Our customers build air-cooled, single-cylinder petrol engines of 160 to 220 cc, and their dealers sell our parts as spares.
We need a recoil pull starter, complete with the fan shroud that leads cooling air to the cylinder.

Positions are x, y from the crankshaft axis, seen from the engine; "out" means outward from its mounting face.

1. Volume: 200,000 a year.
2. Engine threads: four M6 at (-82, 79), (74.5, 121.5), (84, -95.5) and (-74, -100) mm; the first lies 13 mm out.
3. Engine parts, turning anticlockwise: fan 170 mm across, front 45 mm out; starter cup, bore 60 mm, outside 64 mm, rim 88 mm out, with opposite windows 70 to 84 mm out; crankshaft nut ending 60 mm out.
4. Surroundings: cylinder beyond x = 130, level with the mounting face at most; ignition coil from x = 70 to 100, up to y = 104, 18 mm out; our stop switch in its keyed opening at y = 30.5, 33.5 mm out, on the -x side.
5. Envelope with the handle parked: 320 x 270 mm, 120 mm out. Mass: 1.4 kg at most.
6. Cranking takes 5 N m. Hand pull: 120 N at most. One pull: 1.2 to 1.6 m and at least three crankshaft turns.
7. It withstands a 200 N pull, up to 30 degrees off the rope's line, also with the rope fully out.
8. The drive is ready to enter the cup within 60 mm of pull. At rest everything stays 2 mm clear of the cup.
9. The rope returns fully, with at least 3 N left at the handle.
10. Outside air openings: 45 cm² or more, none passing an 8 mm rod.
11. The starter comes off without the shroud and interchanges with those in service: three M6 threads, equally spaced on a 160 mm circle. At least four rope directions.
12. Outdoor use, dust, petrol, 90 °C; 10,000 pulls.

We have press, moulding, machining, welding, heat-treatment and coating shops, and suppliers of castings, extrusions, springs, headed parts, cordage, rubber and fasteners.

---

**What the pull has to do**

Three loads size the starter. Cranking takes 5 N m, and the rewind spring adds up to 0.6 N m. A hard pull of 200 N on the outer rope layer, at 58.9 mm radius, gives 200 x 0.0589 = 11.8 N m at the cup. The same 200 N pulls sideways on whatever the reel turns on. The return is the delicate case: 3 N must remain after all friction.

**Two housings, split at the 160 mm circle**

One deep pan could hold everything, but it would fix the rope's direction and make the starter inseparable from the shroud. I split it at the bolt circle. The shroud is a 70 mm deep pan, and the starter case a 36 mm deep cup outside it. The case has six bolt holes and the shroud three threads, so the case fits in six positions.

Both are 1 mm drawn steel, DC01, powder coated. A glass-filled nylon shroud would be lighter, but its four ears and three threads would need metal inserts to hold their clamping at 90 °C. Steel meets the mass limit without them. Drawing asks for one thickness, open walls and rounded corners, with the holes pierced afterwards.

**Leading air round the fan and past the coil**

The shroud's wall stands about 98 mm from the crankshaft at the top and 113 mm where its arc ends. The gap round the 85 mm fan radius therefore grows in the direction of rotation. From there the wall runs on to a 45 degree ramp that turns the air towards the cylinder.

The coil reaches y = 104, beyond the plain wall, so a bulge takes the wall out to 109 there. One ear is set 13 mm lower for the odd engine boss.

Air enters through 30 slots in the case's wall and 24 in its face, all 5 mm wide. It passes the reel's open spokes and a 138 mm inlet.

**How large the reel can be**

At 120 N the rope needs a radius of at least 5.6 / 120 = 47 mm, with nothing left for friction. At the other end, the recesses for the bolt heads come in to 70 mm radius, so a 70 mm drum has no room for flanges. I choose a drum of 53.1 mm radius inside a 130 mm reel. The 4 mm rope lies in two layers of two turns, at 57 mm mean radius. A 1.42 m stroke gives 1420 / (2π x 57) = 4.0 turns.

The reel is moulded in PA6-GF30. One moulding can hold the rope channel, spokes, pawl pivots and spring chamber, at walls near 2 mm. Two slides form the channel.

**Driving a cup that must run free**

Pawls sprung permanently outwards would be simplest, but their tips would ride on a running cup. Mine are sprung inwards, to 24.4 mm radius, and a friction plate drives them out. A compression spring of about 12 N presses the plate against the head of a fixed screw. When the reel starts, the plate stays behind, and its two embossed tracks hold back the pawls' top edges. After 37 degrees the tips stand at 34 mm radius, through the cup's windows. When the engine fires, the cup outruns the reel and knocks them in.

I use two opposite pawls. A single one would put 11.8 / 0.031 = 380 N on the centre post, 26 mm above its weld: nearly 10 N m of bending. With two sharing the load, the rope's own 200 N x 11.5 mm = 2.3 N m remains.

Each pawl is 1.8 x 8 mm C45 strip, hardened. Its back lies on a thickened part of the reel's hub, so only about 4.5 mm of tip is in bending: 190 N x 4.5 mm / 4.3 mm³ = 200 MPa, or 400 MPa if one pawl carries everything.

**Bringing the rope home**

A spiral spring, 0.6 x 8 mm and 2.8 m long, lies under the reel. Its stiffness, E b t³ / 12 L, is about 0.068 N m per turn. Preloaded by 4.4 turns it gives 0.30 N m at rest, and just under 0.6 N m with the rope out. The stress is then 6 x 580 / (8 x 0.6²), about 1,200 MPa, in strip of 1,800 MPa strength.

The strip winds solid on its arbor at 22.8 turns. It has 18 at rest and 22 at full stroke, so the rope runs out first.

Let go, the strip packs against the reel's skirt, from about 28 mm radius outwards. Held by that alone, it could leap at a dealer who lifts the reel off, so a 0.5 mm steel ring covers it from 20 mm radius outwards. The ring is heat-staked on three pins of the reel, which stand outside the post's base, where their heads have room. In a 35 mm deep case only 0.4 mm would lie between spring and base; at 36 mm the ring is drawn 0.7 mm clear of the base. Welding sets the post down by 0.4 mm, and the 0.3 mm left is less than the reel can tilt, so the post's foot must grow by 0.4 mm.

**A post on a thin floor**

The post is cold-headed C10C. Its 25 mm foot is both the spring's arbor and the reel's thrust face. It is projection welded to a 2 mm base, 80 mm across, which is spot welded to the case and spreads the bending over the 1 mm floor. A tab lanced from the base holds the spring's inner hook.

The screw's shoulder seats in the post, so tightening doesn't alter the reel's 0.5 mm end play. Pulling drags the plate in the unscrewing direction, hence 6 N m and threadlocker.

**Where the rope leaves**

Until the last 2 cm of the pull, the rope leaves the reel within 7 degrees of a headed steel eyelet's axis. The eyelet sits in a flat pad facing along the rope, and the moulded polypropylene handle parks against it. At 30 degrees off line a 200 N pull loads the eyelet with 2 x 200 x sin 15° = 104 N. With the rope fully out it bends up to 14 degrees more: 2 x 200 x sin 22° = 150 N.

**Bought parts and assembly**

The rope, M6 square weld nuts and M6 x 20 flange bolts are bought.

1. Weld nuts to shroud, and post and base to case. Coat both with the post masked, then flare in the eyelet.
2. Push the oiled spiral spring into the reel, stake the ring over it, then knot and wind the rope.
3. Lower the reel on the greased post and turn it until the spring hooks the tab.
4. Add pawl springs, pawls, friction spring and greased plate. Turn the plate until it sinks in, and fit the screw.
5. Preload the reel, thread the rope through eyelet and handle, and knot it.
6. Bolt the starter to the shroud.

**Check against the brief**

1. Volume: met in kind; the pieces are pressed, headed, moulded or coiled.
2. Engine threads: met, with 7.5 mm holes at the four positions.
3. Engine parts: met. The bolts stand 13 mm past their nuts, and their tips end 6 mm from the fan.
4. Surroundings: met; the coil has more than 3 mm to the bulge's wall, the keyed opening is at the switch's place, and nothing passes the mounting face.
5. Envelope and mass: met, at 275 x 237 mm, 106 mm out, and about 1.25 kg.
6. Pull: met, except over the last 2 cm. On the inner layer it takes 5.6 / 0.055 = 102 N before bearing friction. At the very end the rope runs straight from its knot, with a lever of only 39 mm, and takes about 140 N. The brief doesn't need these 2 cm: a 120 N pull ends where the lever is 5.6 / 120 = 47 mm, at about 1.42 - 0.02 = 1.40 m, with at least 3.2 turns of the crankshaft. Stroke 1.42 m, nearly four turns of the reel and at least 3.3 of the crankshaft.
7. 200 N pull: not shown yet. The pawls' 400 MPa at worst is below the 490 MPa yield of quenched and tempered C45, and the knots press on their seats with about 3 MPa. The reel's hub behind the pawls, at 90 °C, must still be calculated. The welds and the pull at full stroke are to be tested.
8. Drive: ready after 38 mm if the greased plate's 0.02 N m overcomes the pawl springs, which must still be worked out. The clearance at rest is met; the closest approach to the cup is its rim over the reel: 2.5 mm with the reel lifted and tilted.
9. Return: met with a greased plate, by estimate, but not shown with a dry one. With 15 % lost between the coils and 0.02 N m to the greased plate, (0.255 - 0.02) / 0.0589 = 4.0 N. A dry plate takes 0.063 N m and leaves (0.255 - 0.063) / 0.0589 = 3.3 N, before the reel's bearing and the eyelet take their share; with a friction spring of 24 N it would take 0.125 N m and leave only 2.2 N. Whether a dry starter keeps this thin margin, and a greased plate still swings the pawls out, must be tested. If the margin goes, the spiral spring must be stronger.
10. Air: met, with about 55 cm²; the widest openings are three unused 7 mm bolt holes.
11. Interchange: met, with six directions.
12. Environment and life: to be tested.

I see four weak spots and accept only the third. The return has only 0.3 N in hand once the plate's grease is gone. Until its ring is staked on, the spiral spring holds in the reel only by pressing on the skirt, so that assembly station needs a guard. End play may scatter by about 0.2 mm, which still leaves 2.3 mm at the cup. The screw's shoulder presses on the soft post with about 370 MPa, which may crush the seat and loosen the screw. That stays open: the seat must be made harder or wider, or be shown to hold.

The trial of the friction spring, greased and dry, and the other open points above hold up the release.

design.py (build123d, millimetres) builds the pieces and their assembly, and ends with product, the parts list, where each made piece names the folder of its shop programs. Its other words: bodies: what moves as one, the first standing still; joins: how the copies of a body hold; joints: a tree, each at 0 in the pose drawn; holds_by: the pair that keeps a setting, or hand, or load; flexible: thin and springy; stops: copies that meet at the end of a range; couples: gears, screws, belts and cables; followers: pushed along until they touch; springs: their two ends; cables: drawn only; order: each copy with the way it comes from, and how far; show: about six seconds of the product at work; stands: false if it is held, hung or bolted down; mounted: what a wall, door or bench holds; set: formed after fitting; part_of: the larger machine; in_place: wound, tied or threaded where it sits; yearly: how many are made in a year; spec: the ratings, loads, sizes and flows of such a product. Part 1 of 2:

FILE: design.py
from functools import cache
from math import acos, atan2, cos, degrees, hypot, pi, radians, sin, tan

from build123d import *

# Outlines are lists of corners: (x, y) or (x, y, radius).

# Starter face: three M6 on a 160 circle
BOLT_CIRCLE_R, BOLT_HOLE_D, SEAT_HOLES = 80, 7, 12
BOLT_ANGLES = (30, 150, 270)
NUT_TURNS = (25, 80, 45)
NUT_S, NUT_H, NUT_FOOT_R, NUT_FOOT_D = 10, 5, 5.6, 3.2  # square weld nut DIN 928 M6

# Starter case
CASE_T, CASE_H, CASE_FLANGE_R = 1, 35, 87.5  # thickness, depth inside and flange
CASE_FLOOR_R, CASE_SLOPE = 66, 0.5  # the wall's foot, and its run for each mm of height
RECESSES, RECESS_R, RECESS_FLARE = 6, 9.6, 20  # room for the bolt heads
FACE_SLOTS, FACE_SLOT_R, FACE_SLOT_START, FACE_SLOT_LEAN, FACE_SLOT_L, FACE_SLOT_W = 24, 45, 9, 30, 15, 5
WALL_SLOT_ROWS, WALL_SLOT_OFF, WALL_SLOT_ARC, WALL_SLOT_W = (12, 20, 28), 10.4, 13.5, 5
SLOTTED_SECTORS = (60, 120, 180, 240, 300)  # the sixth holds the rope eyelet
ROPE_ANGLE, MID_Z = 56, 13.5  # heading of the rope as it leaves the drum, and height of its channel
EYE_AHEAD, EYE_ASIDE, EYE_DRAFT, EYE_HOLE_D = 60, 55, 3, 8.4  # the eyelet's pad faces along the rope; its hole has room for the coat
BLISTER_Z, BLISTER = 4, [(25, -59), (EYE_AHEAD, -69.5, 6), (EYE_AHEAD, -25), (25, -25)]  # x along the rope
BLISTER_EAR_AT, BLISTER_EAR_R = (54, -61.5), 13  # the flange widens round it

# Fan shroud
SHROUD_T, SHROUD_DRAFT = 1, 1.5
SEAT_Z = CASE_H + SHROUD_T
FLOOR_Z, RIM_Z = 39, 105  # depth
FLOOR_ROUND, RIM_ROUND, LIP = 10, 3.2, 2.7
SEAT_R, INLET_R, INLET_LIP_R, INLET_LIP_H = 89.3, 69, 72, 2.3
SCROLL_AT, SCROLL_R, SCROLL_ARC = (-3, -7), 105.5, 157
SCROLL_CORNER, DUCT_ANGLE = (56.5, -102), 40
RAMP_X, RAMP_ANGLE, DRAW_END = 122, 45, 210  # the pan is drawn closed, and the outlet trimmed open
BULGE_PLAN = [(28, 80), (DRAW_END, 80), (DRAW_END, 109), (62, 109, 16)]  # room for the ignition coil
BULGE_SIDE = [(20, 104), (62, 78, 30), (106, 78, 20), (119, 91, 14), (220, 91), (220, 130), (20, 130)]
LOW_EAR_ANGLE, LOW_EAR_DROP = 132.5, 13
GUSSETS, GUSSET_R = [(-74.5, -83, 47), (-57.5, -95.5, 58), (67, -92.5, 120), (83, -79, 130)], 4.5  # x, y, heading
EAR_HOLES = [(-82, 79, RIM_Z - LOW_EAR_DROP), (74.5, 121.5, RIM_Z), (84, -95.5, RIM_Z), (-74, -100, RIM_Z)]  # engine face: four M6
EAR_HOLE_D = 7.5
EARS = [
    [(-85, 46), (-96.5, 47), (-90, 58.5, 20), (-90, 87, 8), (-57.5, 87, 20), (-48, 91.2), (-48, 75)],
    [(10, 90), (10, 101), (33, 101.5, 60), (67.5, 115, 7), (68.3, 128, 6), (80.7, 128, 6), (82, 115.3, 7), (116, 111.4, 30), (140, 111.4), (140, 90)],
    [(-93.5, -64), (-80.5, -109, 8), (92, -104.5, 8), (99, -70, 14), (110, -60.5), (90, -60)],
]
OUTLET_PLAN = [(130, 125), (134.5, 102, 30), (135.5, 74, 50), (163.5, 44, 14), (163.5, -8, 14), (150, -32), (150, -60), (260, -60), (260, 125)]
OUTLET_SIDE = [(110, 110), (110, 105.2), (127, 105.2, 12), (135.5, 91, 10), (151, 83.5, 15), (170, 83.5), (170, 110)]
SWITCH_Y, SWITCH_Z, SWITCH_SPAN = 30.5, 71.5, (-115, -85)
SWITCH_HOLE = [  # keyed hole for the engine's stop switch
    (1.7, -10.2, 0.6), (7, -8, 4), (9, -3, 3), (6, 3, 2), (6, 11, 1.5), (1.5, 12.3, 0.8), (1.5, 7.4, 0.8), (-2.5, 7.4, 0.8),
    (-2.5, 12.3, 0.8), (-5.7, 11.5, 1), (-5.7, 4.5, 0.6), (-7.8, 3.2, 0.5), (-8.7, 7, 0.6), (-10.6, 5.8, 0.6), (-9.1, 0, 3),
    (-9, -5, 3), (-6, -8.5, 3), (-1.7, -10.2, 0.6), (-1.7, -7.2, 0.6), (1.7, -7.2, 0.6),
]

# Post base and centre post
BASE_T, BASE_D, BASE_HOLE_D = 2, 80, 8.2
BASE_TOP = BASE_T  # heights start at the inside of the case's floor
TAB_X, TAB_W, TAB_H, TAB_BEND_R, TAB_RELIEF, BEND_K = 9.7, 3.8, 10.5, 2, 2, 0.38
TAB_FLAT = TAB_H - BASE_T - TAB_BEND_R + pi / 2 * (TAB_BEND_R + BEND_K * BASE_T)  # from the start of its bend
POST_D, POST_H, SPIGOT_D, SPIGOT_H, CUP_D, CUP_DEPTH = 14, 29, 8, 1.5, 11, 7  # the cup in its end holds the friction spring
ARBOR_R, ARBOR_H, ARBOR_FLAT, THRUST_R = 12.5, 9.7, 7.1, 9.4  # the spiral spring winds on its foot, whose flat leads the hook behind the tab
WELD_RING_R, WELD_RING_H = 5.7, 0.5  # projection, drawn before the weld sets it down by 0.4
CUP_FLOOR, JOURNAL_TAPER = POST_H - CUP_DEPTH, 0.18  # on the radius: the journal follows the draft of the reel's bore
POST = [(0, -SPIGOT_H), (SPIGOT_D / 2, -SPIGOT_H, 0.3), (SPIGOT_D / 2, WELD_RING_H),
        (WELD_RING_R - 0.8, WELD_RING_H), (WELD_RING_R - 0.3, 0), (WELD_RING_R + 0.3, 0), (WELD_RING_R + 0.8, WELD_RING_H),
        (ARBOR_R, WELD_RING_H, 0.5), (ARBOR_R, ARBOR_H - 2.5, 1), (THRUST_R, ARBOR_H), (POST_D / 2, ARBOR_H),
        (POST_D / 2 - JOURNAL_TAPER, POST_H, 0.6), (CUP_D / 2, POST_H, 0.3), (CUP_D / 2, CUP_FLOOR, 0.2), (0, CUP_FLOOR)]
THREAD_D, TAP_DRILL_D, TAP_DEPTH, DRILL_DEPTH = 6, 5, 12, 15
MOUTH_D, MOUTH_DEPTH = 6.2, 2  # the counterbore clears the centre screw's unthreaded neck, so that its shoulder seats

# Rope eyelet, its bell mouth outside the case
EYELET_BORE, EYELET_D, EYELET_HEAD_D, EYELET_HEAD_H, EYELET_FLARE_D, EYELET_FLARE_H = 6, 8, 13, 3, 10.5, 1
EYELET_HEAD = [(EYELET_BORE / 2, -EYELET_HEAD_H, 2.3), (EYELET_HEAD_D / 2, -EYELET_HEAD_H, 0.8), (EYELET_HEAD_D / 2, 0, 0.2)]

# Reel, its heights from the inside of the case's floor
REEL_TURN = -20
REEL_R, DRUM_R, RIM_IN_R, RIM_HALF, CHANNEL_HALF = 65, 53.1, 50.6, 6.5, 4.3
WEB_Z = BASE_TOP + ARBOR_H  # the boss runs on the arbor's top, and the skirt clears the base
SKIRT_Z, DECK_Z, SILL_Z, HUB_Z, BOSS_Z, GUARD_Z = 3.2, 21.5, 22.3, 30, 31, 35
BORE_R, HUB_R, GUARD_R, WALL, REEL_DRAFT, LEAST_DRAFT = 7.15, 25, 39, 2.2, 1, 0.6
SPOKE_ANGLES, SPOKE_LEAN, SPOKE_W, SPOKE_HALF = range(59, 330, 30), 9.5, 2, 5.5
LUG = [(-9.2, 35.5), (-7.2, 43.6, 2), (9.7, 43.6, 3), (13.2, 34.5)]
LUG_POCKET = [(-5.4, 33), (-4.6, 41.2, 0.8), (3.8, 41.2, 0.8), (3.8, 33)]
LUG_HOLE, LUG_HOLE_D = (7.1, 39.7), 2.5
LUG_BRACES = [((10.5, 40.2), (28.5, 43.3)), ((0, 42.6), (9.5, 50.8))]
KNOT_WALL_X, KNOT_WALL_Y, KNOT_WALL_T, KNOT_RIB_ANGLE, ROPE_HOLE_X, ROPE_HOLE_Z, ROPE_HOLE_D = 37, 11.5, 3, -10, 44.6, 14.8, 5
HUB_RIBS, RIB_W = 6, 1.6
HOOK_ANGLE, SIGHT_R, SIGHT_L, SIGHT_W = 219, 35.5, 3.5, 1.6  # window over the spiral spring's outer end
ANCHOR_L, ANCHOR_W, HOOK_SLOT_W = 9, 3.8, 4  # its hook passes through the skirt and round a bead
SEAT_TURN = -9  # the pawls' seats stand back from the plate's tracks, which drop in with play
WINDOW_END, SILL_ROUND = -24, 2  # the pawl's window in the hub
PAD_R, PAD_W, PAD_START, PAD_ARC = 24.8, 3.6, -49, 45  # the hub's wall is thicker behind each pawl
RAIL, LEG_STOP = ((13, -4), (13, -16.6)), ((7, -19.2), (7, -22.5))  # ribs of each seat
PLATE_STOP, PLATE_LAND = ((16, 7.8), (23, 8.95)), ((17.5, 8.3), (11, 16))  # the land lets the plate sink nowhere but in its seat

# Spiral spring
STRIP_T, STRIP_W, SPIRAL_PITCH, SPIRAL_TURNS, HOOK_R, HOOK_LEG = 0.6, 8, 1.28, 18, 2.7, 4
SPIRAL_Z, SPIRAL_PRELOAD = 3.4, 4.4
SPIRAL_R = ARBOR_R + STRIP_T / 2 + 0.2  # the first turn is an eye that fits the arbor; the last lies on the reel's skirt
SPIRAL_END = SPIRAL_R + SPIRAL_TURNS * SPIRAL_PITCH
SPIRAL_RADII = [SPIRAL_R + (k + 0.5) * SPIRAL_PITCH / 2 for k in range(2 * SPIRAL_TURNS)]  # one for each half turn

# Cover ring, staked under the reel's skirt to keep the spiral spring in; its ears and pins stand outside the post base
COVER_T, COVER_R, COVER_IN_R = 0.5, 40, 20
COVER_EARS, COVER_TURN, COVER_EAR_R, COVER_EAR_L, COVER_EAR_W = 3, 67, 41.2, 7.2, 4
STAKE_R, STAKE_D, STAKE_L, STAKE_HOLE_D = 42.8, 2, 2.1, 2.2

# Pawls and their springs
PIVOT_R, PIVOT_D, PIVOT_CORE_D = 16.2, 6.4, 2.6
PAWL_T, PAWL_H, PAWL_Z, CURL_R, CURL_ANGLE = 1.8, 8, 24.5, 3.5, 270
PAWL_ARM, PAWL_TIP, ELBOW_R, ELBOW_ANGLE = 10.5, 10, 3, 72  # swung out, the tip stands radial and loads the hub along its wall
PAWL_REST, PAWL_SWING, PLATE_LAG = 62.9, 43.4, 36.8
WIRE_D, COIL_R, COIL_TURNS, COIL_PITCH, COIL_PRELOAD = 0.4, 4, 3.5, 0.65, 50
FIXED_LEG, MOVING_LEG, FINGER_H, FINGER_R, LEG_ANGLE = 9, 9.5, 4, 1, 39.7

# Friction plate, its spring and the centre screw; the tracks' flanks are steep, so pawls and stops don't wedge under them
PLATE_T, PLATE_R, PLATE_Z, PLATE_HOLE_D = 1, 26.5, 34.5, 8.3
DISH_R, DISH_DEPTH, TRACK_R, TRACK_DEPTH, TRACK_STEP_R, TRACK_SLOPE = 9.9, 2, 23, 3, 14, 12
TRACK = [(0, -3.5), (26, -7.8), (26, 7.8), (0, 3.5)]
SKIRT_H, SKIRT_GAP = 1.8, 80
DRAG_WIRE, DRAG_D, DRAG_COILS, DRAG_FREE = 0.85, 10.4, 3, 13.5
DRAG_Z = BASE_TOP + CUP_FLOOR
DRAG_FITTED = PLATE_Z - DISH_DEPTH - PLATE_T - DRAG_Z
SCREW_S, SCREW_HEAD_H, SCREW_FLANGE_D, SCREW_FLANGE_H = 10, 5.2, 16, 1.2
SHOULDER_D, SHOULDER_L, SCREW_L, SCREW_NECK_D, SCREW_NECK_L = 8, DRAG_FITTED + PLATE_T, 10, 5.35, 1.5

# Rope and handle
ROPE_D, WRAP_PITCH, KNOT_R, STROKE = 4, 3.8, 3.3, 1420  # the rope runs out after four turns
KNOT_LOOPS = [((0, 0, 2), (0, 0, 0)), ((0.2, 2.8, 5.8), (-20, 15, 0)), ((0.6, 1.5, 9.6), (15, -20, 0))]  # overhand knot
KNOT_TAIL = [(45.3, 2.5, 19), (44, -5, 21.4), (39.3, -13.5, 21.6)]
WRAP_R = DRUM_R + (ROPE_D + WRAP_PITCH) / 2  # mean radius of the two layers
HANDLE_L, HANDLE_W, HANDLE_H, HANDLE_NOSE, HANDLE_BAR, HANDLE_WALL, HANDLE_RIB_X = 80, 20, 44, 16.5, 15, 2.5, 20

# Flange bolt DIN 6921 M6 x 20
BOLT_D, BOLT_L, BOLT_S, BOLT_K, BOLT_FLANGE_D, BOLT_EDGE = 6, 20, 10, 6.6, 14.2, 1.1

UP = (Align.CENTER, Align.CENTER, Align.MIN)


def radial(r, angle, z=0):
    return Vector(r * cos(radians(angle)), r * sin(radians(angle)), z)


def at(place, *point):
    """Where a point of a placed piece lies."""
    return list((place * Pos(*point)).position)


def nearest(shapes, point):
    return shapes.sort_by_distance(point)[0]


def outline(corners, grow=0):
    """A polygon with its corners rounded, grown all round."""
    area = sum(a[0] * b[1] - a[1] * b[0] for a, b in zip(corners, corners[1:] + corners[:1]))
    with BuildSketch(mode=Mode.PRIVATE) as sketch:
        Polygon(*[c[:2] for c in (corners if area > 0 else corners[::-1])], align=None)
        for x, y, *radius in corners:
            if radius:
                fillet(nearest(sketch.vertices(), (x, y)), radius[0])
        if grow:
            offset(amount=grow, kind=Kind.INTERSECTION)
    return sketch.face()


def upright(part):
    return part.faces().filter_by(lambda f: abs(f.normal_at().Z) < 0.01)


def scroll(grow):
    """The inside of the shroud's wall at the rim."""
    duct_end = (DRAW_END, SCROLL_CORNER[1] + (DRAW_END - SCROLL_CORNER[0]) * tan(radians(DUCT_ANGLE)))
    with BuildSketch(mode=Mode.PRIVATE) as sketch:
        with BuildLine():
            arc = CenterArc(SCROLL_AT, SCROLL_R, 90, SCROLL_ARC)
            Polyline(arc @ 1, SCROLL_CORNER, duct_end, (DRAW_END, (arc @ 0).Y), arc @ 0)
        make_face()
        fillet([nearest(sketch.vertices(), corner) for corner in (arc @ 1, SCROLL_CORNER)], 36)
        offset(amount=grow, kind=Kind.INTERSECTION)
    return sketch.sketch


@cache
def shroud_form(skin):
    """All that lies above the drawn pan's inner face (skin 0) or its outer face (skin = thickness)."""
    top = Plane.XY.offset(RIM_Z + 10)
    with BuildPart() as bulge:
        with BuildSketch(top):
            add(outline(BULGE_PLAN, skin))
        extrude(amount=-45)
        draft(bulge.faces().filter_by(lambda f: f.normal_at().Y > 0.1), top, -SHROUD_DRAFT)
        with BuildSketch(Plane.XZ):
            add(outline(BULGE_SIDE, skin))
        extrude(amount=150, both=True, mode=Mode.INTERSECT)
        underside = bulge.faces().filter_by(lambda f: f.normal_at().Z < -0.3)
        fillet(underside.edges().filter_by(lambda e: (e @ 0.5).Y > SCROLL_R), 13 + skin)
    with BuildPart() as flange:
        with Locations((50, 5, RIM_Z - skin)):
            Box(390, 290, 20 + skin, align=UP)
        with BuildSketch(Plane(SCROLL_AT, radial(1, LOW_EAR_ANGLE + 90), radial(1, LOW_EAR_ANGLE))):
            low = RIM_Z - LOW_EAR_DROP
            add(outline([(-32, RIM_Z + 5), (-14, low, 8), (14, low, 8), (32, RIM_Z + 5)], skin))
        extrude(amount=135)
        fillet(flange.edges(Select.NEW).filter_by(lambda e: e.length > 130), 8 - skin)
    with BuildPart() as form:
        # walls, outlet ramp and floor
        with BuildSketch(top):
            add(scroll(skin + 10 * tan(radians(SHROUD_DRAFT))))
        extrude(amount=FLOOR_Z - skin - top.origin.Z)
        draft(upright(form), top, -SHROUD_DRAFT)
        crease = Vector(RAMP_X + skin * tan(radians(RAMP_ANGLE / 2)), 0, FLOOR_Z - skin)
        split(bisect_by=Plane(crease, z_dir=(-sin(radians(RAMP_ANGLE)), 0, cos(radians(RAMP_ANGLE)))))
        fillet(nearest(form.edges().filter_by(Axis.Y), crease), 8 + skin)
        bottom = form.faces().filter_by(lambda f: f.normal_at().Z < -0.5)
        fillet([e for e in bottom.edges() if e not in bottom.edges().filter_by(Axis.Y)], FLOOR_ROUND + skin)
        # starter seat with the inlet's lip
        Cylinder(BOLT_CIRCLE_R, SEAT_Z + 7, align=UP, mode=Mode.SUBTRACT)
        with BuildSketch(Plane.XZ):
            lip, seat, z = INLET_LIP_R - skin * tan(radians(22.5)), SEAT_R + skin * tan(radians(30)), SEAT_Z - skin
            add(outline([(0, z + INLET_LIP_H), (lip - INLET_LIP_H, z + INLET_LIP_H, 2.4 - skin), (lip, z, 1.6 + skin),
                         (seat, z, 2 + skin), (seat + 6, z + 10.4), (0, z + 10.4)]))
        revolve(axis=Axis.Z)
        fillet(form.edges(Select.NEW).filter_by(lambda e: hypot((e @ 0.5).X, (e @ 0.5).Y) > SEAT_R), 2.8 - skin)
        # coil bulge, flange and gussets
        add(bulge.part)
        fillet(form.edges(Select.NEW).filter_by(lambda e: (e @ 0.5).Z < top.origin.Z - 0.1), 6 - skin)
        add(flange.part)
        fillet(form.edges(Select.NEW), RIM_ROUND - skin)
        with Locations(*[Location((x, y, RIM_Z - 1.5), heading) for x, y, heading in GUSSETS]):
            Cylinder(GUSSET_R + skin, 24, rotation=(0, -45, 0))
        fillet(form.edges(Select.NEW), 2.4 - skin)
    return form.part


def make_fan_shroud():
    inner, outer = shroud_form(0), shroud_form(SHROUD_T)
    with BuildPart() as shroud:
        with BuildSketch():
            add(scroll(LIP))
            add([outline(ear) for ear in EARS])
            add(outline(OUTLET_PLAN), mode=Mode.SUBTRACT)
            Circle(INLET_R, mode=Mode.SUBTRACT)
            with PolarLocations(BOLT_CIRCLE_R, SEAT_HOLES):
                Circle(BOLT_HOLE_D / 2, mode=Mode.SUBTRACT)
            with Locations(*[hole[:2] for hole in EAR_HOLES]):
                Circle(EAR_HOLE_D / 2, mode=Mode.SUBTRACT)
        extrude(amount=RIM_Z + 1)
        with BuildSketch(Plane.XZ):
            add(outline(OUTLET_SIDE))
        extrude(amount=150, both=True, mode=Mode.SUBTRACT)
        add(outer, mode=Mode.INTERSECT)
        add(inner, mode=Mode.SUBTRACT)
        with BuildSketch(Plane.YZ.offset(SWITCH_SPAN[0])):
            with Locations((SWITCH_Y, SWITCH_Z)):
                add(outline(SWITCH_HOLE))
        extrude(amount=SWITCH_SPAN[1] - SWITCH_SPAN[0], mode=Mode.SUBTRACT)
    return shroud.part


def case_r(z):
    return CASE_FLOOR_R + z * CASE_SLOPE


def eye_plane():
    """On the inner face of the eyelet's pad, z along the rope and x level."""
    centre = radial(EYE_AHEAD, ROPE_ANGLE, MID_Z) + radial(EYE_ASIDE, ROPE_ANGLE - 90)
    return Plane(centre, radial(1, ROPE_ANGLE + 90), radial(1, ROPE_ANGLE, -tan(radians(EYE_DRAFT))))


def wall_slots():
    """Both centres of each wall slot, the way of its punch (along x or y where the wall faces them, else square to it), and the punch's width."""
    slots = []
    for angle in [sector + side * WALL_SLOT_OFF for sector in SLOTTED_SECTORS for side in (-1, 1)]:
        axis = 90 * round(angle / 90)
        level = abs(angle - axis) < 20
        way = radial(1, axis) if level else radial(1, angle, -CASE_SLOPE).normalized()
        width = WALL_SLOT_W / hypot(1, CASE_SLOPE) if level else WALL_SLOT_W
        slots += [(*[radial(case_r(z), angle + end * WALL_SLOT_ARC / 2, z) for end in (-1, 1)], way, width) for z in WALL_SLOT_ROWS]
    return slots


def face_slots():
    """Both centres of each slanting slot."""
    angles = [FACE_SLOT_START + k * 360 / FACE_SLOTS for k in range(FACE_SLOTS)]
    return [(radial(FACE_SLOT_R, a), radial(FACE_SLOT_R, a) + radial(FACE_SLOT_L, a + FACE_SLOT_LEAN)) for a in angles]

@cache
def case_form(skin):
    """All that lies above the drawn cup's inner face (skin 0) or its outer face (skin = thickness)."""
    top = CASE_H + 2
    with BuildPart() as recess:
        with BuildSketch(Plane.XY.offset(top)):
            nose, half = BOLT_CIRCLE_R - RECESS_R / sin(radians(RECESS_FLARE)), 50 * tan(radians(RECESS_FLARE))
            add(outline([(nose, 0, RECESS_R), (nose + 50, -half), (nose + 50, half)], -skin))
        extrude(amount=-top - 1)
        draft(upright(recess), Plane.XY.offset(CASE_H), 1.5)
    with BuildPart() as blister:
        with BuildSketch(Plane.XY.offset(BLISTER_Z - skin)):
            add(outline(BLISTER, skin))
        extrude(amount=top - BLISTER_Z + skin)
        draft(upright(blister), Plane.XY.offset(MID_Z), -EYE_DRAFT)
        fillet(blister.edges().group_by(Axis.Z)[0].filter_by(lambda e: (e @ 0.5).X > 30 and (e @ 0.5).Y < -30), 3 + skin)
    with BuildPart() as form:
        with BuildSketch(Plane.XZ):
            add(outline([(-9, 0), (CASE_FLOOR_R, 0, 4), (case_r(top), top), (-9, top)], skin))
            split(bisect_by=Plane.YZ)
        revolve(axis=Axis.Z)
        form.part = form.part.rotate(Axis.Z, 180)
        with PolarLocations(0, RECESSES, BOLT_ANGLES[0]):
            add(recess.part, mode=Mode.SUBTRACT)
        fillet(form.edges(Select.NEW).filter_by(lambda e: (e @ 0.5).Z < top - 1), 3.5 + skin)
        add(blister.part.rotate(Axis.Z, ROPE_ANGLE))
        fillet(form.edges(Select.NEW).filter_by(lambda e: (e @ 0.5).Z < top - 1), 2.4 - skin)
        with Locations((0, 0, CASE_H - skin)):
            Cylinder(CASE_FLANGE_R + 20, 10 + skin, align=UP)
        fillet(form.edges(Select.NEW), 2.4 - skin)
    return form.part

def make_starter_case():
    inner, outer = case_form(0), case_form(CASE_T)
    with BuildPart() as punches:
        for a, b, way, width in wall_slots():
            across = way.cross(Vector(0, 0, 1)).normalized()
            with BuildSketch(Plane((a + b) / 2 - way * 8, across, way)):
                SlotCenterToCenter(abs((b - a).dot(across)), width)
        extrude(amount=16)
        with Locations(eye_plane()):
            Cylinder(EYE_HOLE_D / 2, 4 * CASE_T)
    with BuildPart() as case:
        with BuildSketch(Plane.XY.offset(-2)) as plan:
            Circle(CASE_FLANGE_R)
            with Locations(Rot(Z=ROPE_ANGLE) * Location(BLISTER_EAR_AT, 180)):
                Circle(BLISTER_EAR_R)
            fillet(plan.vertices(), 25)
            with PolarLocations(BOLT_CIRCLE_R, RECESSES, BOLT_ANGLES[0]):
                Circle(BOLT_HOLE_D / 2, mode=Mode.SUBTRACT)
            for a, b in face_slots():
                SlotCenterPoint((a + b) / 2, b, FACE_SLOT_W, mode=Mode.SUBTRACT)
        extrude(amount=CASE_H + 3)
        add(outer, mode=Mode.INTERSECT)
        add(inner, mode=Mode.SUBTRACT)
        add(punches.part, mode=Mode.SUBTRACT)
    return case.part


def make_post_base():
    root = TAB_X - TAB_BEND_R
    with BuildPart() as base:
        with BuildSketch():
            Circle(BASE_D / 2)
            Circle(BASE_HOLE_D / 2, mode=Mode.SUBTRACT)
            with Locations((root + (TAB_FLAT + TAB_RELIEF) / 2, 0)):
                RectangleRounded(TAB_FLAT + TAB_RELIEF, TAB_W + 2 * TAB_RELIEF, 0.6, mode=Mode.SUBTRACT)
        extrude(amount=BASE_T)
        with BuildSketch(Plane.XZ):  # the tab that holds the spiral spring
            add(outline([(root - 1, 0), (TAB_X + BASE_T, 0, TAB_BEND_R + BASE_T), (TAB_X + BASE_T, TAB_H), (TAB_X, TAB_H),
                         (TAB_X, BASE_T, TAB_BEND_R), (root - 1, BASE_T)]))
        extrude(amount=TAB_W / 2, both=True)
    return base.part


def make_centre_post():
    with BuildPart() as post:
        with BuildSketch(Plane.XZ):
            add(outline(POST))
        revolve(axis=Axis.Z)
        split(bisect_by=Plane.YZ.offset(ARBOR_FLAT), keep=Keep.BOTTOM)
        with BuildSketch(Plane.XZ):  # M6, with the drill's point
            tapped, drilled, r = CUP_FLOOR - TAP_DEPTH, CUP_FLOOR - DRILL_DEPTH, TAP_DRILL_D / 2
            add(outline([(0, CUP_FLOOR), (0, drilled - 0.6 * r), (r, drilled), (r, tapped), (THREAD_D / 2, tapped), (THREAD_D / 2, CUP_FLOOR)]))
        revolve(axis=Axis.Z, mode=Mode.SUBTRACT)
        with Locations((0, 0, CUP_FLOOR)):
            Hole(MOUTH_D / 2, MOUTH_DEPTH)
    return post.part


def make_rope_eyelet():
    """As set: the barrel swollen into the case's hole, and the tail flared."""
    end = CASE_T + EYELET_FLARE_H
    with BuildPart() as eyelet:
        with BuildSketch(Plane.XZ):
            add(outline([*EYELET_HEAD, (EYE_HOLE_D / 2, 0), (EYE_HOLE_D / 2, CASE_T), (EYELET_FLARE_D / 2, CASE_T),
                         (EYELET_FLARE_D / 2, end, 0.5), (EYELET_BORE / 2, end, 1.2)]))
        revolve(axis=Axis.Z)
    return eyelet.part


def pawl_path():
    """The strip's middle line, from the curl round the pivot to the tip."""
    r = CURL_R + PAWL_T / 2
    with BuildLine(mode=Mode.PRIVATE) as path:
        curl = CenterArc((0, 0), r, 270 - CURL_ANGLE, CURL_ANGLE)
        arm = PolarLine(curl @ 1, PAWL_ARM, 0)
        elbow = JernArc(arm @ 1, arm % 1, ELBOW_R + PAWL_T / 2, -ELBOW_ANGLE)
        PolarLine(elbow @ 1, PAWL_TIP, -ELBOW_ANGLE)
    return path.wire()


def strip(path, thickness, height):
    """Strip standing on its edge along a flat path."""
    with BuildPart(mode=Mode.PRIVATE) as part:
        with BuildSketch(Plane(path @ 0, x_dir=(0, 0, 1), z_dir=path % 0)):
            Rectangle(height, thickness, align=(Align.MIN, Align.CENTER))
        sweep(path=path)
    return part.part


def make_pawl():
    return strip(pawl_path(), PAWL_T, PAWL_H)


def make_spiral_spring():
    with BuildLine() as path:
        leg = PolarLine((SPIRAL_R - 2 * HOOK_R, HOOK_LEG), HOOK_LEG, -90)
        for radius, angle in [(HOOK_R, 180), *[(r, 180) for r in SPIRAL_RADII], (HOOK_R, -180)]:
            leg = JernArc(leg @ 1, leg % 1, radius, angle)
        PolarLine(leg @ 1, HOOK_LEG, -90)
    return strip(path.wire(), STRIP_T, STRIP_W)


def make_cover_ring():
    with BuildPart() as ring:
        with BuildSketch():
            Circle(COVER_R)
            with PolarLocations(COVER_EAR_R, COVER_EARS, COVER_TURN):
                SlotOverall(COVER_EAR_L, COVER_EAR_W)
            Circle(COVER_IN_R, mode=Mode.SUBTRACT)
            with PolarLocations(STAKE_R, COVER_EARS, COVER_TURN):
                Circle(STAKE_HOLE_D / 2, mode=Mode.SUBTRACT)
        extrude(amount=COVER_T)
    return ring.part


def pawl_spring_path():
    """Fixed leg, left-hand coil, and the leg whose finger stands behind the pawl."""
    with BuildLine(mode=Mode.PRIVATE) as path:
        coil = Helix(COIL_PITCH, COIL_PITCH * COIL_TURNS, COIL_R, lefthand=True)
        Line(coil @ 0 + (0, FIXED_LEG, 0), coil @ 0)
        leg = Line(coil @ 1, coil @ 1 + (0, MOVING_LEG, 0))
        bend = TangentArc(leg @ 1, leg @ 1 + (leg % 1 + Vector(0, 0, 1)) * FINGER_R, tangent=leg % 1)
        Line(bend @ 1, bend @ 1 + (bend % 1) * (FINGER_H - FINGER_R))
    return path.wire()


def make_pawl_spring():
    path = pawl_spring_path()
    with BuildPart() as spring:
        with BuildSketch(Plane(path @ 0, z_dir=path % 0)):
            Circle(WIRE_D / 2)
        sweep(path=path)
    return spring.part


def make_friction_spring():
    with BuildPart() as spring:
        Cylinder(DRAG_D / 2, DRAG_FITTED, align=UP)
        Hole(DRAG_D / 2 - DRAG_WIRE)
    return spring.part


def channel_room(reach):
    """The rope channel out to that radius, with the passage to the knot."""
    slope = tan(radians(1.5))
    with BuildPart(mode=Mode.PRIVATE) as drum:
        with BuildSketch():
            Circle(DRUM_R)
            x, y = KNOT_WALL_X + WALL, KNOT_WALL_Y + KNOT_WALL_T
            add(outline([(x + 0.3, y, 1), (REEL_R, y), (REEL_R, REEL_R), (x - 0.6, REEL_R)]), mode=Mode.SUBTRACT)
        extrude(amount=GUARD_Z)
        fillet(nearest(drum.edges().filter_by(Axis.Z), (x, DRUM_R - 15)), 6)
    with BuildPart(mode=Mode.PRIVATE) as room:
        with BuildSketch(Plane.XZ):
            halves = [(r, CHANNEL_HALF + (r - DRUM_R) * slope) for r in (GUARD_R, REEL_R)]
            halves.append((reach, halves[-1][1]))
            add(outline([(r, MID_Z - h) for r, h in halves] + [(r, MID_Z + h) for r, h in reversed(halves)]))
        revolve(axis=Axis.Z)
        add(drum.part, mode=Mode.SUBTRACT)
        with Locations(Plane((ROPE_HOLE_X, KNOT_WALL_Y + KNOT_WALL_T, ROPE_HOLE_Z), z_dir=(0, -1, 0))):
            Cone(ROPE_HOLE_D / 2 + 0.1, ROPE_HOLE_D / 2, KNOT_WALL_T, align=UP)
    return room.part


def rib(a, b, width):
    """A rib's section between two points."""
    run = Vector(b) - a
    return Location(run / 2 + a, degrees(atan2(run.Y, run.X))) * Face.make_rect(run.length, width)


def pivots(turn, z):
    """Both pawl pivots on the reel."""
    return [Rot(Z=side + SEAT_TURN) * Pos(0, -PIVOT_R, z) * Rot(Z=turn) for side in (0, 180)]


def pawl_rest():
    """Both ends of the rib that the folded pawl's tip lies against."""
    path, folded = pawl_path(), pivots(PAWL_REST, 0)[0]
    beside = path @ 1 + radial((PAWL_T + WALL) / 2, 90 - ELBOW_ANGLE)
    return [tuple(at(folded, beside + (path % 1) * along))[:2] for along in (-6, 0.5)]


def pawl_window():
    """The opening in the hub's wall; its end is the load face, on which the pawl's back lies when it is out."""
    out = pivots(PAWL_REST - PAWL_SWING, 0)[0]
    crook = Vector(PAWL_ARM + ELBOW_R * tan(radians(ELBOW_ANGLE / 2)), -CURL_R - PAWL_T)
    heel, crook, toe = [tuple(at(out, p))[:2] for p in (crook - (PAWL_ARM, 0), crook, crook + radial(PAWL_TIP, -ELBOW_ANGLE))]
    with BuildPart(mode=Mode.PRIVATE) as window:
        with BuildSketch(Plane.XY.offset(SILL_Z)):
            add(outline([heel, (*crook, ELBOW_R + 0.3), toe, *[tuple(radial(r, WINDOW_END))[:2] for r in (HUB_R + 7, BORE_R + 4)]]))
        extrude(amount=GUARD_Z - SILL_Z)
        draft(upright(window), Plane.XY.offset(PAWL_Z), -LEAST_DRAFT)
        fillet(window.edges().group_by(Axis.Z)[0], SILL_ROUND)
    return window.part


def make_reel():
    hub_in, guard_in, deck_under = HUB_R - WALL, GUARD_R - 2.6, DECK_Z - WALL
    with BuildPart() as reel:
        # hub, web, guard wall and spring chamber
        with BuildSketch(Plane.XZ):
            add(outline([
                (BORE_R, WEB_Z, 0.5), (BORE_R + WALL, WEB_Z), (BORE_R + WALL + 0.2, deck_under, 0.8), (hub_in - 0.1, deck_under, 0.8), (hub_in + 0.1, WEB_Z, 1),
                (guard_in + 0.1, WEB_Z, 0.3), (guard_in + 0.3, SKIRT_Z), (GUARD_R - 0.3, SKIRT_Z), (GUARD_R, MID_Z),
                (GUARD_R - 0.6, GUARD_Z), (guard_in + 0.2, GUARD_Z), (guard_in, MID_Z), (HUB_R + 0.1, MID_Z, 0.8),
                (HUB_R - 0.2, HUB_Z), (hub_in, HUB_Z), (hub_in - 0.1, DECK_Z, 0.5), (BORE_R + WALL + 0.2, DECK_Z, 0.5),
                (BORE_R + WALL, BOSS_Z), (BORE_R - JOURNAL_TAPER, BOSS_Z)]))
            add(outline([(RIM_IN_R, MID_Z), (RIM_IN_R + 0.2, MID_Z - RIM_HALF, 1), (REEL_R, MID_Z - RIM_HALF, 0.5),
                         (REEL_R, MID_Z + RIM_HALF, 0.8), (RIM_IN_R + 0.2, MID_Z + RIM_HALF, 2)]))
        revolve(axis=Axis.Z)
        # spokes, braces and the knot's wall
        with BuildSketch(Plane.XY.offset(MID_Z)):
            add([rib(radial(GUARD_R - 1.5, a - SPOKE_LEAN - 2), radial(RIM_IN_R + 1.5, a + 1), SPOKE_W) for a in SPOKE_ANGLES])
            with PolarLocations(0, 2, -REEL_TURN):
                add([rib(a, b, SPOKE_W) for a, b in LUG_BRACES])
            add(rib(radial(GUARD_R - 1, KNOT_RIB_ANGLE), radial(RIM_IN_R + 1, KNOT_RIB_ANGLE), SPOKE_W))
        extrude(amount=SPOKE_HALF, both=True, taper=REEL_DRAFT)
        with BuildSketch(Plane.XY.offset(MID_Z)):
            x, y = KNOT_WALL_X, KNOT_WALL_Y
            add(outline([(x - 1.5, y), (x + 16, y), (x + 16, y + 27), (x, y + 27), (x, y + 4.5), (x - 3, y + 4.5)]))
        extrude(amount=RIM_HALF, both=True, taper=REEL_DRAFT)
        add(channel_room(REEL_R + 5), mode=Mode.SUBTRACT)
        # two lugs on the guard wall
        for side in (0, 180):
            level = Plane.XY.rotated((0, 0, side - REEL_TURN)).offset(MID_Z)
            with BuildSketch(level):
                add(outline(LUG))
                Circle(guard_in + 0.5, mode=Mode.SUBTRACT)
            lug = extrude(amount=GUARD_Z - MID_Z, taper=LEAST_DRAFT)
            extrude(lug.faces().sort_by(Axis.Z)[0], amount=MID_Z - WEB_Z)
            with BuildSketch(level.offset(GUARD_Z - MID_Z)):
                add(outline(LUG_POCKET, 0.2))
            extrude(amount=MID_Z - GUARD_Z, taper=LEAST_DRAFT, mode=Mode.SUBTRACT)
            with Locations(level * Pos(*LUG_HOLE, GUARD_Z - MID_Z - 7)):
                Cone(LUG_HOLE_D / 2 - 0.1, LUG_HOLE_D / 2, 7, align=UP, mode=Mode.SUBTRACT)
            with Locations(level * Pos(LUG_HOLE[0], LUG_HOLE[1] + 0.5, WEB_Z - MID_Z)):
                Cone(LUG_HOLE_D / 2 + 0.25, LUG_HOLE_D / 2, 15, align=UP, mode=Mode.SUBTRACT)
        # ribs under the deck; slot and bead for the spiral spring's outer hook, and its sight window
        with BuildSketch(Plane.XY.offset(deck_under)):
            with PolarLocations((BORE_R + HUB_R) / 2, HUB_RIBS, 90):
                Rectangle(HUB_R - BORE_R - WALL, RIB_W)
        extrude(amount=WEB_Z - deck_under, taper=REEL_DRAFT)
        hook = Plane.XY.rotated((0, 0, HOOK_ANGLE)).offset(WEB_Z)
        with BuildSketch(hook):
            with Locations((GUARD_R - 2, HOOK_SLOT_W / 2)):
                Rectangle(5, HOOK_SLOT_W)
        extrude(amount=SKIRT_Z - WEB_Z, taper=-LEAST_DRAFT, mode=Mode.SUBTRACT)
        with BuildSketch(hook.offset(MID_Z - WEB_Z)):
            with Locations((SPIRAL_END + HOOK_R, HOOK_R - STRIP_T / 2 - ANCHOR_L / 2)):
                SlotOverall(ANCHOR_L, ANCHOR_W, rotation=90)
        extrude(amount=SKIRT_Z - MID_Z, taper=LEAST_DRAFT)
        with BuildSketch(hook):
            with Locations((SIGHT_R, -HOOK_LEG / 2)):
                Rectangle(SIGHT_W, SIGHT_L)
        extrude(amount=MID_Z - WEB_Z, mode=Mode.SUBTRACT)
        # bosses for the cover ring, and their pins, drawn before staking
        with BuildSketch(Plane.XY.offset(MID_Z)):
            with PolarLocations(COVER_EAR_R, COVER_EARS, COVER_TURN):
                SlotOverall(COVER_EAR_L, COVER_EAR_W)
        extrude(amount=SKIRT_Z - MID_Z, taper=LEAST_DRAFT)
        with BuildSketch(Plane.XY.offset(SKIRT_Z)):
            with PolarLocations(STAKE_R, COVER_EARS, COVER_TURN):
                Circle(STAKE_D / 2)
        extrude(amount=-STAKE_L)
        # pawl seats: pad, window, pivot, rail, spring stop and rest; the plate's stop and land
        with BuildSketch(Plane.XY.offset(MID_Z)):
            with PolarLocations(0, 2):
                SlotArc(Edge.make_circle(PAD_R, start_angle=PAD_START - PAD_ARC, end_angle=PAD_START), PAD_W)
        extrude(amount=HUB_Z - MID_Z, taper=LEAST_DRAFT)
        with PolarLocations(0, 2):
            add(pawl_window(), mode=Mode.SUBTRACT)
        pawl_top = PAWL_Z + PAWL_H
        with Locations(*pivots(0, DECK_Z - 1)):
            Cone(PIVOT_D / 2 + 0.12, PIVOT_D / 2, pawl_top - DECK_Z + 1, align=UP)
        fillet(reel.edges(Select.NEW), 0.6)
        with Locations(*pivots(0, DECK_Z)):
            Cone(PIVOT_CORE_D / 2, PIVOT_CORE_D / 2 + 0.15, pawl_top - DECK_Z, align=UP, mode=Mode.SUBTRACT)
        for ends, turn, width, top in ((RAIL, SEAT_TURN, RIB_W, PAWL_Z - 0.2), (LEG_STOP, SEAT_TURN, 2, DECK_Z + 1.6), (pawl_rest(), 0, WALL, HUB_Z - 1),
                                       (PLATE_STOP, 0, WALL, pawl_top), (PLATE_LAND, 0, RIB_W, pawl_top)):
            with BuildSketch(Plane.XY.offset(DECK_Z)):
                with PolarLocations(0, 2, turn):
                    add(rib(*ends, width))
            extrude(amount=top - DECK_Z, taper=LEAST_DRAFT)
    return reel.part


@cache
def plate_form(skin):
    """All that lies under the plate's upper face (skin 0) or its lower face (skin = thickness)."""
    top = Plane.XY.offset(1)
    slope = radians(TRACK_SLOPE)
    with BuildPart() as tracks:
        with BuildSketch(top) as plan:
            with PolarLocations(0, 2):
                add(outline(TRACK))
            Circle(TRACK_R, mode=Mode.INTERSECT)
            fillet(plan.vertices().filter_by(lambda v: abs(v.X) > DISH_R), 2.5)
            Circle(DISH_R)
            fillet(plan.vertices().filter_by(lambda v: abs(v.X) < DISH_R and abs(v.Y) > 1), 2.5)
            offset(amount=tan(slope) + skin / cos(slope))
        extrude(amount=-1 - TRACK_DEPTH - skin - 0.1)
        draft(upright(tracks), top, -TRACK_SLOPE)
    with BuildPart() as floor:
        with BuildSketch(Plane.XZ):
            r = TRACK_STEP_R
            add(outline([(-5, -DISH_DEPTH), (r - 0.8, -DISH_DEPTH, 2.2), (r + 0.8, -TRACK_DEPTH, 1.2), (30, -TRACK_DEPTH), (30, 2), (-5, 2)], skin))
            split(bisect_by=Plane.YZ)
        revolve(axis=Axis.Z)
    with BuildPart() as emboss:
        add(tracks.part)
        add(floor.part.rotate(Axis.Z, 90), mode=Mode.INTERSECT)
        fillet(emboss.edges(Select.NEW), 0.8 + skin)
    with BuildPart() as form:
        with BuildSketch(Plane.XY.offset(-8)) as rim:  # turned down in two arcs, and flat beyond the tracks
            with PolarLocations(0, 2):
                Polygon((0, 0), radial(60, -SKIRT_GAP / 2), radial(60, SKIRT_GAP / 2), align=None)
            Circle(PLATE_R + 8, mode=Mode.INTERSECT)
            Circle(PLATE_R)
            fillet(rim.vertices().filter_by(lambda v: abs(v.Y) > 1), 3)
            offset(amount=-skin)
        extrude(amount=8 - skin)
        fillet(form.edges().group_by(Axis.Z)[-1], 2 - skin)
        add(emboss.part, mode=Mode.SUBTRACT)
        fillet(form.edges(Select.NEW), 1.6 - skin)
    return form.part


def make_friction_plate():
    upper, lower = plate_form(0), plate_form(PLATE_T)
    with BuildPart() as plate:
        with BuildSketch(Plane.XY.offset(1)):
            Circle(PLATE_R + 0.1)
            Circle(PLATE_HOLE_D / 2, mode=Mode.SUBTRACT)
        extrude(amount=-2 - TRACK_DEPTH - PLATE_T)
        with BuildSketch(Plane.XY.offset(-SKIRT_H)):
            Circle(PLATE_R + 1)
            Circle(PLATE_R - 2, mode=Mode.SUBTRACT)
        extrude(amount=-5, mode=Mode.SUBTRACT)
        add(upper, mode=Mode.INTERSECT)
        add(lower, mode=Mode.SUBTRACT)
    return plate.part

def make_centre_screw():
    neck, tip = -SHOULDER_L - SCREW_NECK_L, -SHOULDER_L - SCREW_L
    with BuildPart() as screw:
        with BuildSketch():
            RegularPolygon(SCREW_S / 2, 6, major_radius=False)
        extrude(amount=SCREW_HEAD_H)
        with BuildSketch(Plane.XZ):
            add(outline([(0, 0), (5.9, 0), (5.9, SCREW_HEAD_H - 0.6), (4.8, SCREW_HEAD_H), (0, SCREW_HEAD_H)]))
        revolve(axis=Axis.Z, mode=Mode.INTERSECT)
        with BuildSketch(Plane.XZ):
            add(outline([(0, tip), (THREAD_D / 2 - 0.6, tip), (THREAD_D / 2, tip + 0.6), (THREAD_D / 2, neck), (SCREW_NECK_D / 2, neck),
                         (SCREW_NECK_D / 2, -SHOULDER_L), (SHOULDER_D / 2, -SHOULDER_L, 0.2), (SHOULDER_D / 2, 0), (SCREW_FLANGE_D / 2, 0, 0.2),
                         (SCREW_FLANGE_D / 2, SCREW_FLANGE_H, 0.5), (0, SCREW_FLANGE_H)]))
        revolve(axis=Axis.Z)
    return screw.part


@cache
def handle_body():
    nose, end, bar = HANDLE_NOSE / 2, HANDLE_L / 2, HANDLE_H - HANDLE_BAR
    with BuildPart() as handle:
        with BuildSketch(Plane.XZ):
            half = [(nose, 0), (nose + 2, bar - 4, 12), (end - 0.5, bar, 9), (end, HANDLE_H)]
            add(outline(half + [(-x, *rest) for x, *rest in reversed(half)]))
        extrude(amount=HANDLE_W, both=True)
        with BuildSketch(Plane.YZ):
            add(outline([(-nose, 0), (nose, 0), (HANDLE_W / 2, HANDLE_H), (-HANDLE_W / 2, HANDLE_H)]))
        extrude(amount=HANDLE_L, both=True, mode=Mode.INTERSECT)
        fillet(handle.edges(Select.NEW).filter_by(lambda e: 0.1 < (e @ 0.5).Z < HANDLE_H - 0.1), 6)
        fillet(handle.edges().group_by(Axis.Z)[0], 2.8)
    return handle.part


def make_handle():
    body = handle_body()
    with BuildPart() as handle:
        add(body)
        offset(amount=-HANDLE_WALL, openings=handle.faces().sort_by(Axis.Z)[-1])
        with BuildSketch(Plane.XY.offset(HANDLE_H - HANDLE_BAR - 4)):
            with GridLocations(2 * HANDLE_RIB_X, 0, 2, 1):
                Rectangle(1.8, HANDLE_W + 2)
        extrude(amount=HANDLE_BAR + 3, taper=LEAST_DRAFT)
        add(body, mode=Mode.INTERSECT)
        Cylinder(ROPE_HOLE_D / 2, 2 * HANDLE_WALL, align=UP, mode=Mode.SUBTRACT)
    return handle.part

def make_rope():
    """As wound on the reel: two layers, the lead through the knot's wall, the knot and its tail."""
    seat = Plane((ROPE_HOLE_X, KNOT_WALL_Y, ROPE_HOLE_Z), x_dir=(1, 0, 0), z_dir=(0, -1, 0))
    with BuildPart() as rope:
        with BuildSketch(Plane.XZ):
            with Locations((WRAP_R, MID_Z)):
                with GridLocations(WRAP_PITCH, WRAP_PITCH, 2, 2):
                    Circle(ROPE_D / 2)
                Rectangle(WRAP_PITCH, WRAP_PITCH)
        revolve(axis=Axis.Z)
        with BuildLine() as lead:
            line = Line(seat.origin + (0, 23, 0), seat.origin - (0, 4, 0))
            Spline(line @ 1, *KNOT_TAIL, tangents=[line % 1, (-0.5, -0.85, 0)])
        with BuildSketch(Plane(line @ 0, z_dir=line % 0)):
            Circle(ROPE_D / 2)
        sweep(path=lead.wire())
        for centre, lean in KNOT_LOOPS:
            with Locations(seat * Location(centre, lean)):
                Torus(KNOT_R, ROPE_D / 2)
    return rope.part


def make_weld_nut():
    with BuildPart() as nut:
        with BuildSketch():
            RectangleRounded(NUT_S, NUT_S, 1, rotation=45)
        extrude(amount=NUT_H)
        Cone(NUT_S / 2 + 1.5 * NUT_H, NUT_S / 2 - 0.2, NUT_H, align=UP, mode=Mode.INTERSECT)
        with PolarLocations(NUT_FOOT_R, 4):  # weld projections
            Cone(NUT_FOOT_D / 2, NUT_FOOT_D / 2 - 0.5, 2, align=UP)
        Hole(BOLT_D / 2)
    return nut.part


def make_flange_bolt():
    with BuildPart() as bolt:
        with BuildSketch():
            RegularPolygon(BOLT_S / 2, 6, major_radius=False)
        extrude(amount=BOLT_K)
        Cone(0.475 * BOLT_S + 1.732 * BOLT_K, 0.475 * BOLT_S, BOLT_K, align=UP, mode=Mode.INTERSECT)
        with BuildSketch(Plane.XZ):
            add(outline([(0, -BOLT_L), (BOLT_D / 2 - 0.7, -BOLT_L), (BOLT_D / 2, 1 - BOLT_L), (BOLT_D / 2, 0), (BOLT_FLANGE_D / 2, 0),
                         (BOLT_FLANGE_D / 2, BOLT_EDGE), (BOLT_S / 2 - 0.2, BOLT_EDGE + 1), (0, BOLT_EDGE + 1)]))
        revolve(axis=Axis.Z)
    return bolt.part


IN_CASE = Pos(0, 0, CASE_T)  # the assembly's heights start at the outside of the case's floor
ON_REEL = IN_CASE * Rot(Z=REEL_TURN)
ON_HOOK = ON_REEL * Rot(Z=HOOK_ANGLE)
ON_EYE = IN_CASE * Location(eye_plane())
ON_HANDLE = ON_EYE * Pos(0, 0, CASE_T + EYELET_HEAD_H)
PAWLS = [ON_REEL * place for place in pivots(PAWL_REST, PAWL_Z)]
PAWL_SPRINGS = [ON_REEL * place for place in pivots(PAWL_REST + LEG_ANGLE - 180, DECK_Z + WIRE_D / 2)]

if __name__ == "__main__":
    nut, bolt, pawl, pawl_spring = make_weld_nut(), make_flange_bolt(), make_pawl(), make_pawl_spring()
    assembly = Compound(children=[
        IN_CASE * make_starter_case(),  # Starter case-1
        IN_CASE * make_fan_shroud(),  # Fan shroud-1
        *[IN_CASE * Location(radial(BOLT_CIRCLE_R, a, SEAT_Z), turn) * nut for a, turn in zip(BOLT_ANGLES, NUT_TURNS)],  # Weld nut
        *[IN_CASE * Location(radial(BOLT_CIRCLE_R, a, CASE_H - CASE_T), (180, 0, 0)) * bolt for a in BOLT_ANGLES],  # Flange bolt
        ON_HOOK * make_post_base(),  # Post base-1
        ON_HOOK * Pos(0, 0, BASE_TOP) * make_centre_post(),  # Centre post-1
        ON_EYE * Location((0, 0, CASE_T), (180, 0, 0)) * make_rope_eyelet(),  # Rope eyelet-1
        ON_HOOK * Pos(0, 0, SPIRAL_Z) * make_spiral_spring(),  # Spiral spring-1
        ON_REEL * make_reel(),  # Reel-1
        ON_REEL * Pos(0, 0, SKIRT_Z - COVER_T) * make_cover_ring(),  # Cover ring-1
        ON_REEL * make_rope(),  # Rope-1
        *[place * pawl_spring for place in PAWL_SPRINGS],  # Pawl spring
        *[place * pawl for place in PAWLS],  # Pawl
        IN_CASE * Pos(0, 0, DRAG_Z) * make_friction_spring(),  # Friction spring-1
        ON_REEL * Pos(0, 0, PLATE_Z) * make_friction_plate(),  # Friction plate-1
        IN_CASE * Location((0, 0, PLATE_Z - DISH_DEPTH), 10) * make_centre_screw(),  # Centre screw-1
        ON_HANDLE * make_handle(),  # Handle-1
    ])


ROPE_WAY = list(eye_plane().z_dir)
ROPE_LEAVES = ROPE_ANGLE - degrees(atan2(EYE_ASIDE, EYE_AHEAD) + acos((WRAP_R + WRAP_PITCH / 2) / hypot(EYE_AHEAD, EYE_ASIDE)))
RATED_PULL = 200
SHOW_PULL, LAG_PULL = 400, radians(PLATE_LAG) * WRAP_R
RED, Z = "#b8283a paint", [0, 0, 1]

product = {
    "name": "Recoil starter with fan shroud",
    "yearly": 200000,
    "spec": {"grams": 1250, "mates": [["Fan shroud-1", "PCD 160"]],
             "loads": [{"joint": "pull", "newtons": RATED_PULL},
                       {"on": "Reel-1", "newtons": RATED_PULL, "way": list(radial(1, ROPE_ANGLE)), "at": at(IN_CASE, radial(DRUM_R, ROPE_ANGLE, MID_Z))}],
             "work": [{"drive": "pull", "by": "arm", "out": "reel", "travel": 1080, "newtons": 5000}]},
    "part_of": "small petrol engine",
    "stands": False,
    "mounted": ["Fan shroud-1"],
    "pieces": {
        "Fan shroud": {"folder": "fan_shroud", "material": "steel DC01", "finish": RED},
        "Starter case": {"folder": "starter_case", "material": "steel DC01", "finish": RED},
        "Post base": {"folder": "post_base", "material": "structural steel S355", "finish": RED},  # cold-forming grade S355MC
        "Centre post": {"folder": "centre_post", "material": "cold-heading steel C10C", "finish": "steel",
                        "threads": [{"male": False, "d": THREAD_D, "pitch": 1, "from": [0, 0, CUP_FLOOR - MOUTH_DEPTH], "to": [0, 0, CUP_FLOOR - TAP_DEPTH]}]},
        "Rope eyelet": {"folder": "rope_eyelet", "material": "cold-heading steel C10C", "finish": "zinc steel", "set": True},
        "Reel": {"folder": "reel", "material": "PA6-GF30", "finish": "#f1e6b4 plastic"},
        "Spiral spring": {"folder": "spiral_spring", "material": "spring steel", "finish": "blackened steel", "flexible": True},
        "Cover ring": {"folder": "cover_ring", "material": "steel DC01", "finish": "zinc steel"},
        "Pawl": {"folder": "pawl", "material": "steel C45", "finish": "zinc steel"},
        "Pawl spring": {"folder": "pawl_spring", "material": "stainless spring steel 301", "finish": "stainless steel", "flexible": True},
        "Friction spring": {"folder": "friction_spring", "material": "spring steel", "finish": "blackened steel"},
        "Friction plate": {"folder": "friction_plate", "material": "steel DC01", "finish": "zinc steel"},
        "Centre screw": {"folder": "centre_screw", "material": "bolt steel 23MnB4", "finish": "zinc steel",
                         "threads": [{"male": True, "d": THREAD_D, "pitch": 1, "from": [0, 0, -SHOULDER_L - SCREW_NECK_L], "to": [0, 0, -SHOULDER_L - SCREW_L]}]},
        "Handle": {"folder": "handle", "material": "PP", "finish": "black plastic"},
        "Rope": {"bought": "braided nylon starter rope 4 mm x 1.6 m", "material": "nylon rope", "finish": "white fabric", "grams": 15},
        "Weld nut": {"bought": "square weld nut M6, DIN 928", "material": "mild steel S235", "finish": RED, "grams": 2.8,
                     "threads": [{"male": False, "d": BOLT_D, "pitch": 1, "from": [0, 0, 0], "to": [0, 0, NUT_H]}]},
        "Flange bolt": {"bought": "hex flange bolt M6 x 20, serrated, class 8.8, zinc plated, DIN 6921", "material": "steel, class 8.8", "finish": "zinc steel", "grams": 8.9,
                        "threads": [{"male": True, "d": BOLT_D, "pitch": 1, "from": [0, 0, -1], "to": [0, 0, -BOLT_L]}]},
    },
    "bodies": {
        "frame": ["Starter case-1"],
        "reel": ["Reel-1", "Cover ring-1", "Rope-1", "Pawl spring-1", "Pawl spring-2"],  # the rope unwinds and the springs' fingers follow the pawls
        "plate": ["Friction plate-1"],
        "pawl 1": ["Pawl-1"],
        "pawl 2": ["Pawl-2"],
        "handle": ["Handle-1"],
    },
    "joins": [
        *[[f"Weld nut-{n}", "Fan shroud-1", "weld"] for n in (1, 2, 3)],  # projection welds
        ["Centre post-1", "Post base-1", "weld"],  # projection weld, on the ring under its foot
        ["Post base-1", "Starter case-1", "weld"],  # spot welds
        ["Rope eyelet-1", "Starter case-1", "stake"],  # flared
        ["Cover ring-1", "Reel-1", "stake"],  # the reel's three pins, headed over it by heat
        ["Centre screw-1", "Centre post-1", "glue"],  # medium threadlocker; the shoulder is tightened in the post's cup to 6 N m
        ["Rope-1", "Reel-1", "linked"],  # knotted behind the wall of its pocket
    ],
    "joints": [
        # the handle hangs on the rope and the hand steers it; the stroke ends when the knot pulls on the reel
        {"name": "pull", "type": "slide", "on": "frame", "moves": "handle", "at": at(ON_HANDLE, 0, 0, 0), "axis": list(radial(1, ROPE_ANGLE)), "range": [0, STROKE]},
        {"name": "reel", "type": "hinge", "on": "frame", "moves": "reel", "at": at(IN_CASE, 0, 0, MID_Z), "axis": Z, "range": [0, degrees(STROKE / WRAP_R)]},
        # friction holds the plate to the fixed screw, so the reel runs ahead of it until the pawls are out and then drags it along
        {"name": "plate", "type": "hinge", "on": "reel", "moves": "plate", "at": at(IN_CASE, 0, 0, PLATE_Z - DISH_DEPTH), "axis": Z, "range": [-PLATE_LAG, 0],
         "holds_by": ["Friction spring-1", "Friction plate-1"]},
        *[{"name": f"pawl {n}", "type": "hinge", "on": "reel", "moves": f"pawl {n}", "at": at(place, 0, 0, PAWL_H / 2), "axis": Z, "range": [-PAWL_SWING, 0]}
          for n, place in enumerate(PAWLS, 1)],
    ],
    "stops": [
        {"joint": "pull", "at": 0, "between": ["Handle-1", "Rope eyelet-1"]},
        {"joint": "plate", "at": 0, "between": ["Friction plate-1", "Reel-1"]},
        *[{"joint": f"pawl {n}", "at": end, "between": [f"Pawl-{n}", "Reel-1"]} for n in (1, 2) for end in (-PAWL_SWING, 0)],
    ],
    # the rope runs off a drum, at the mean radius of its two layers
    "couples": [{"follows": "reel", "drive": "pull", "ratio": degrees(1 / WRAP_R), "between": ["Reel-1", "Handle-1"], "drum": "Reel-1"}],
    "followers": [{"joint": f"pawl {n}", "between": [f"Pawl-{n}", "Friction plate-1"], "toward": 1} for n in (1, 2)],
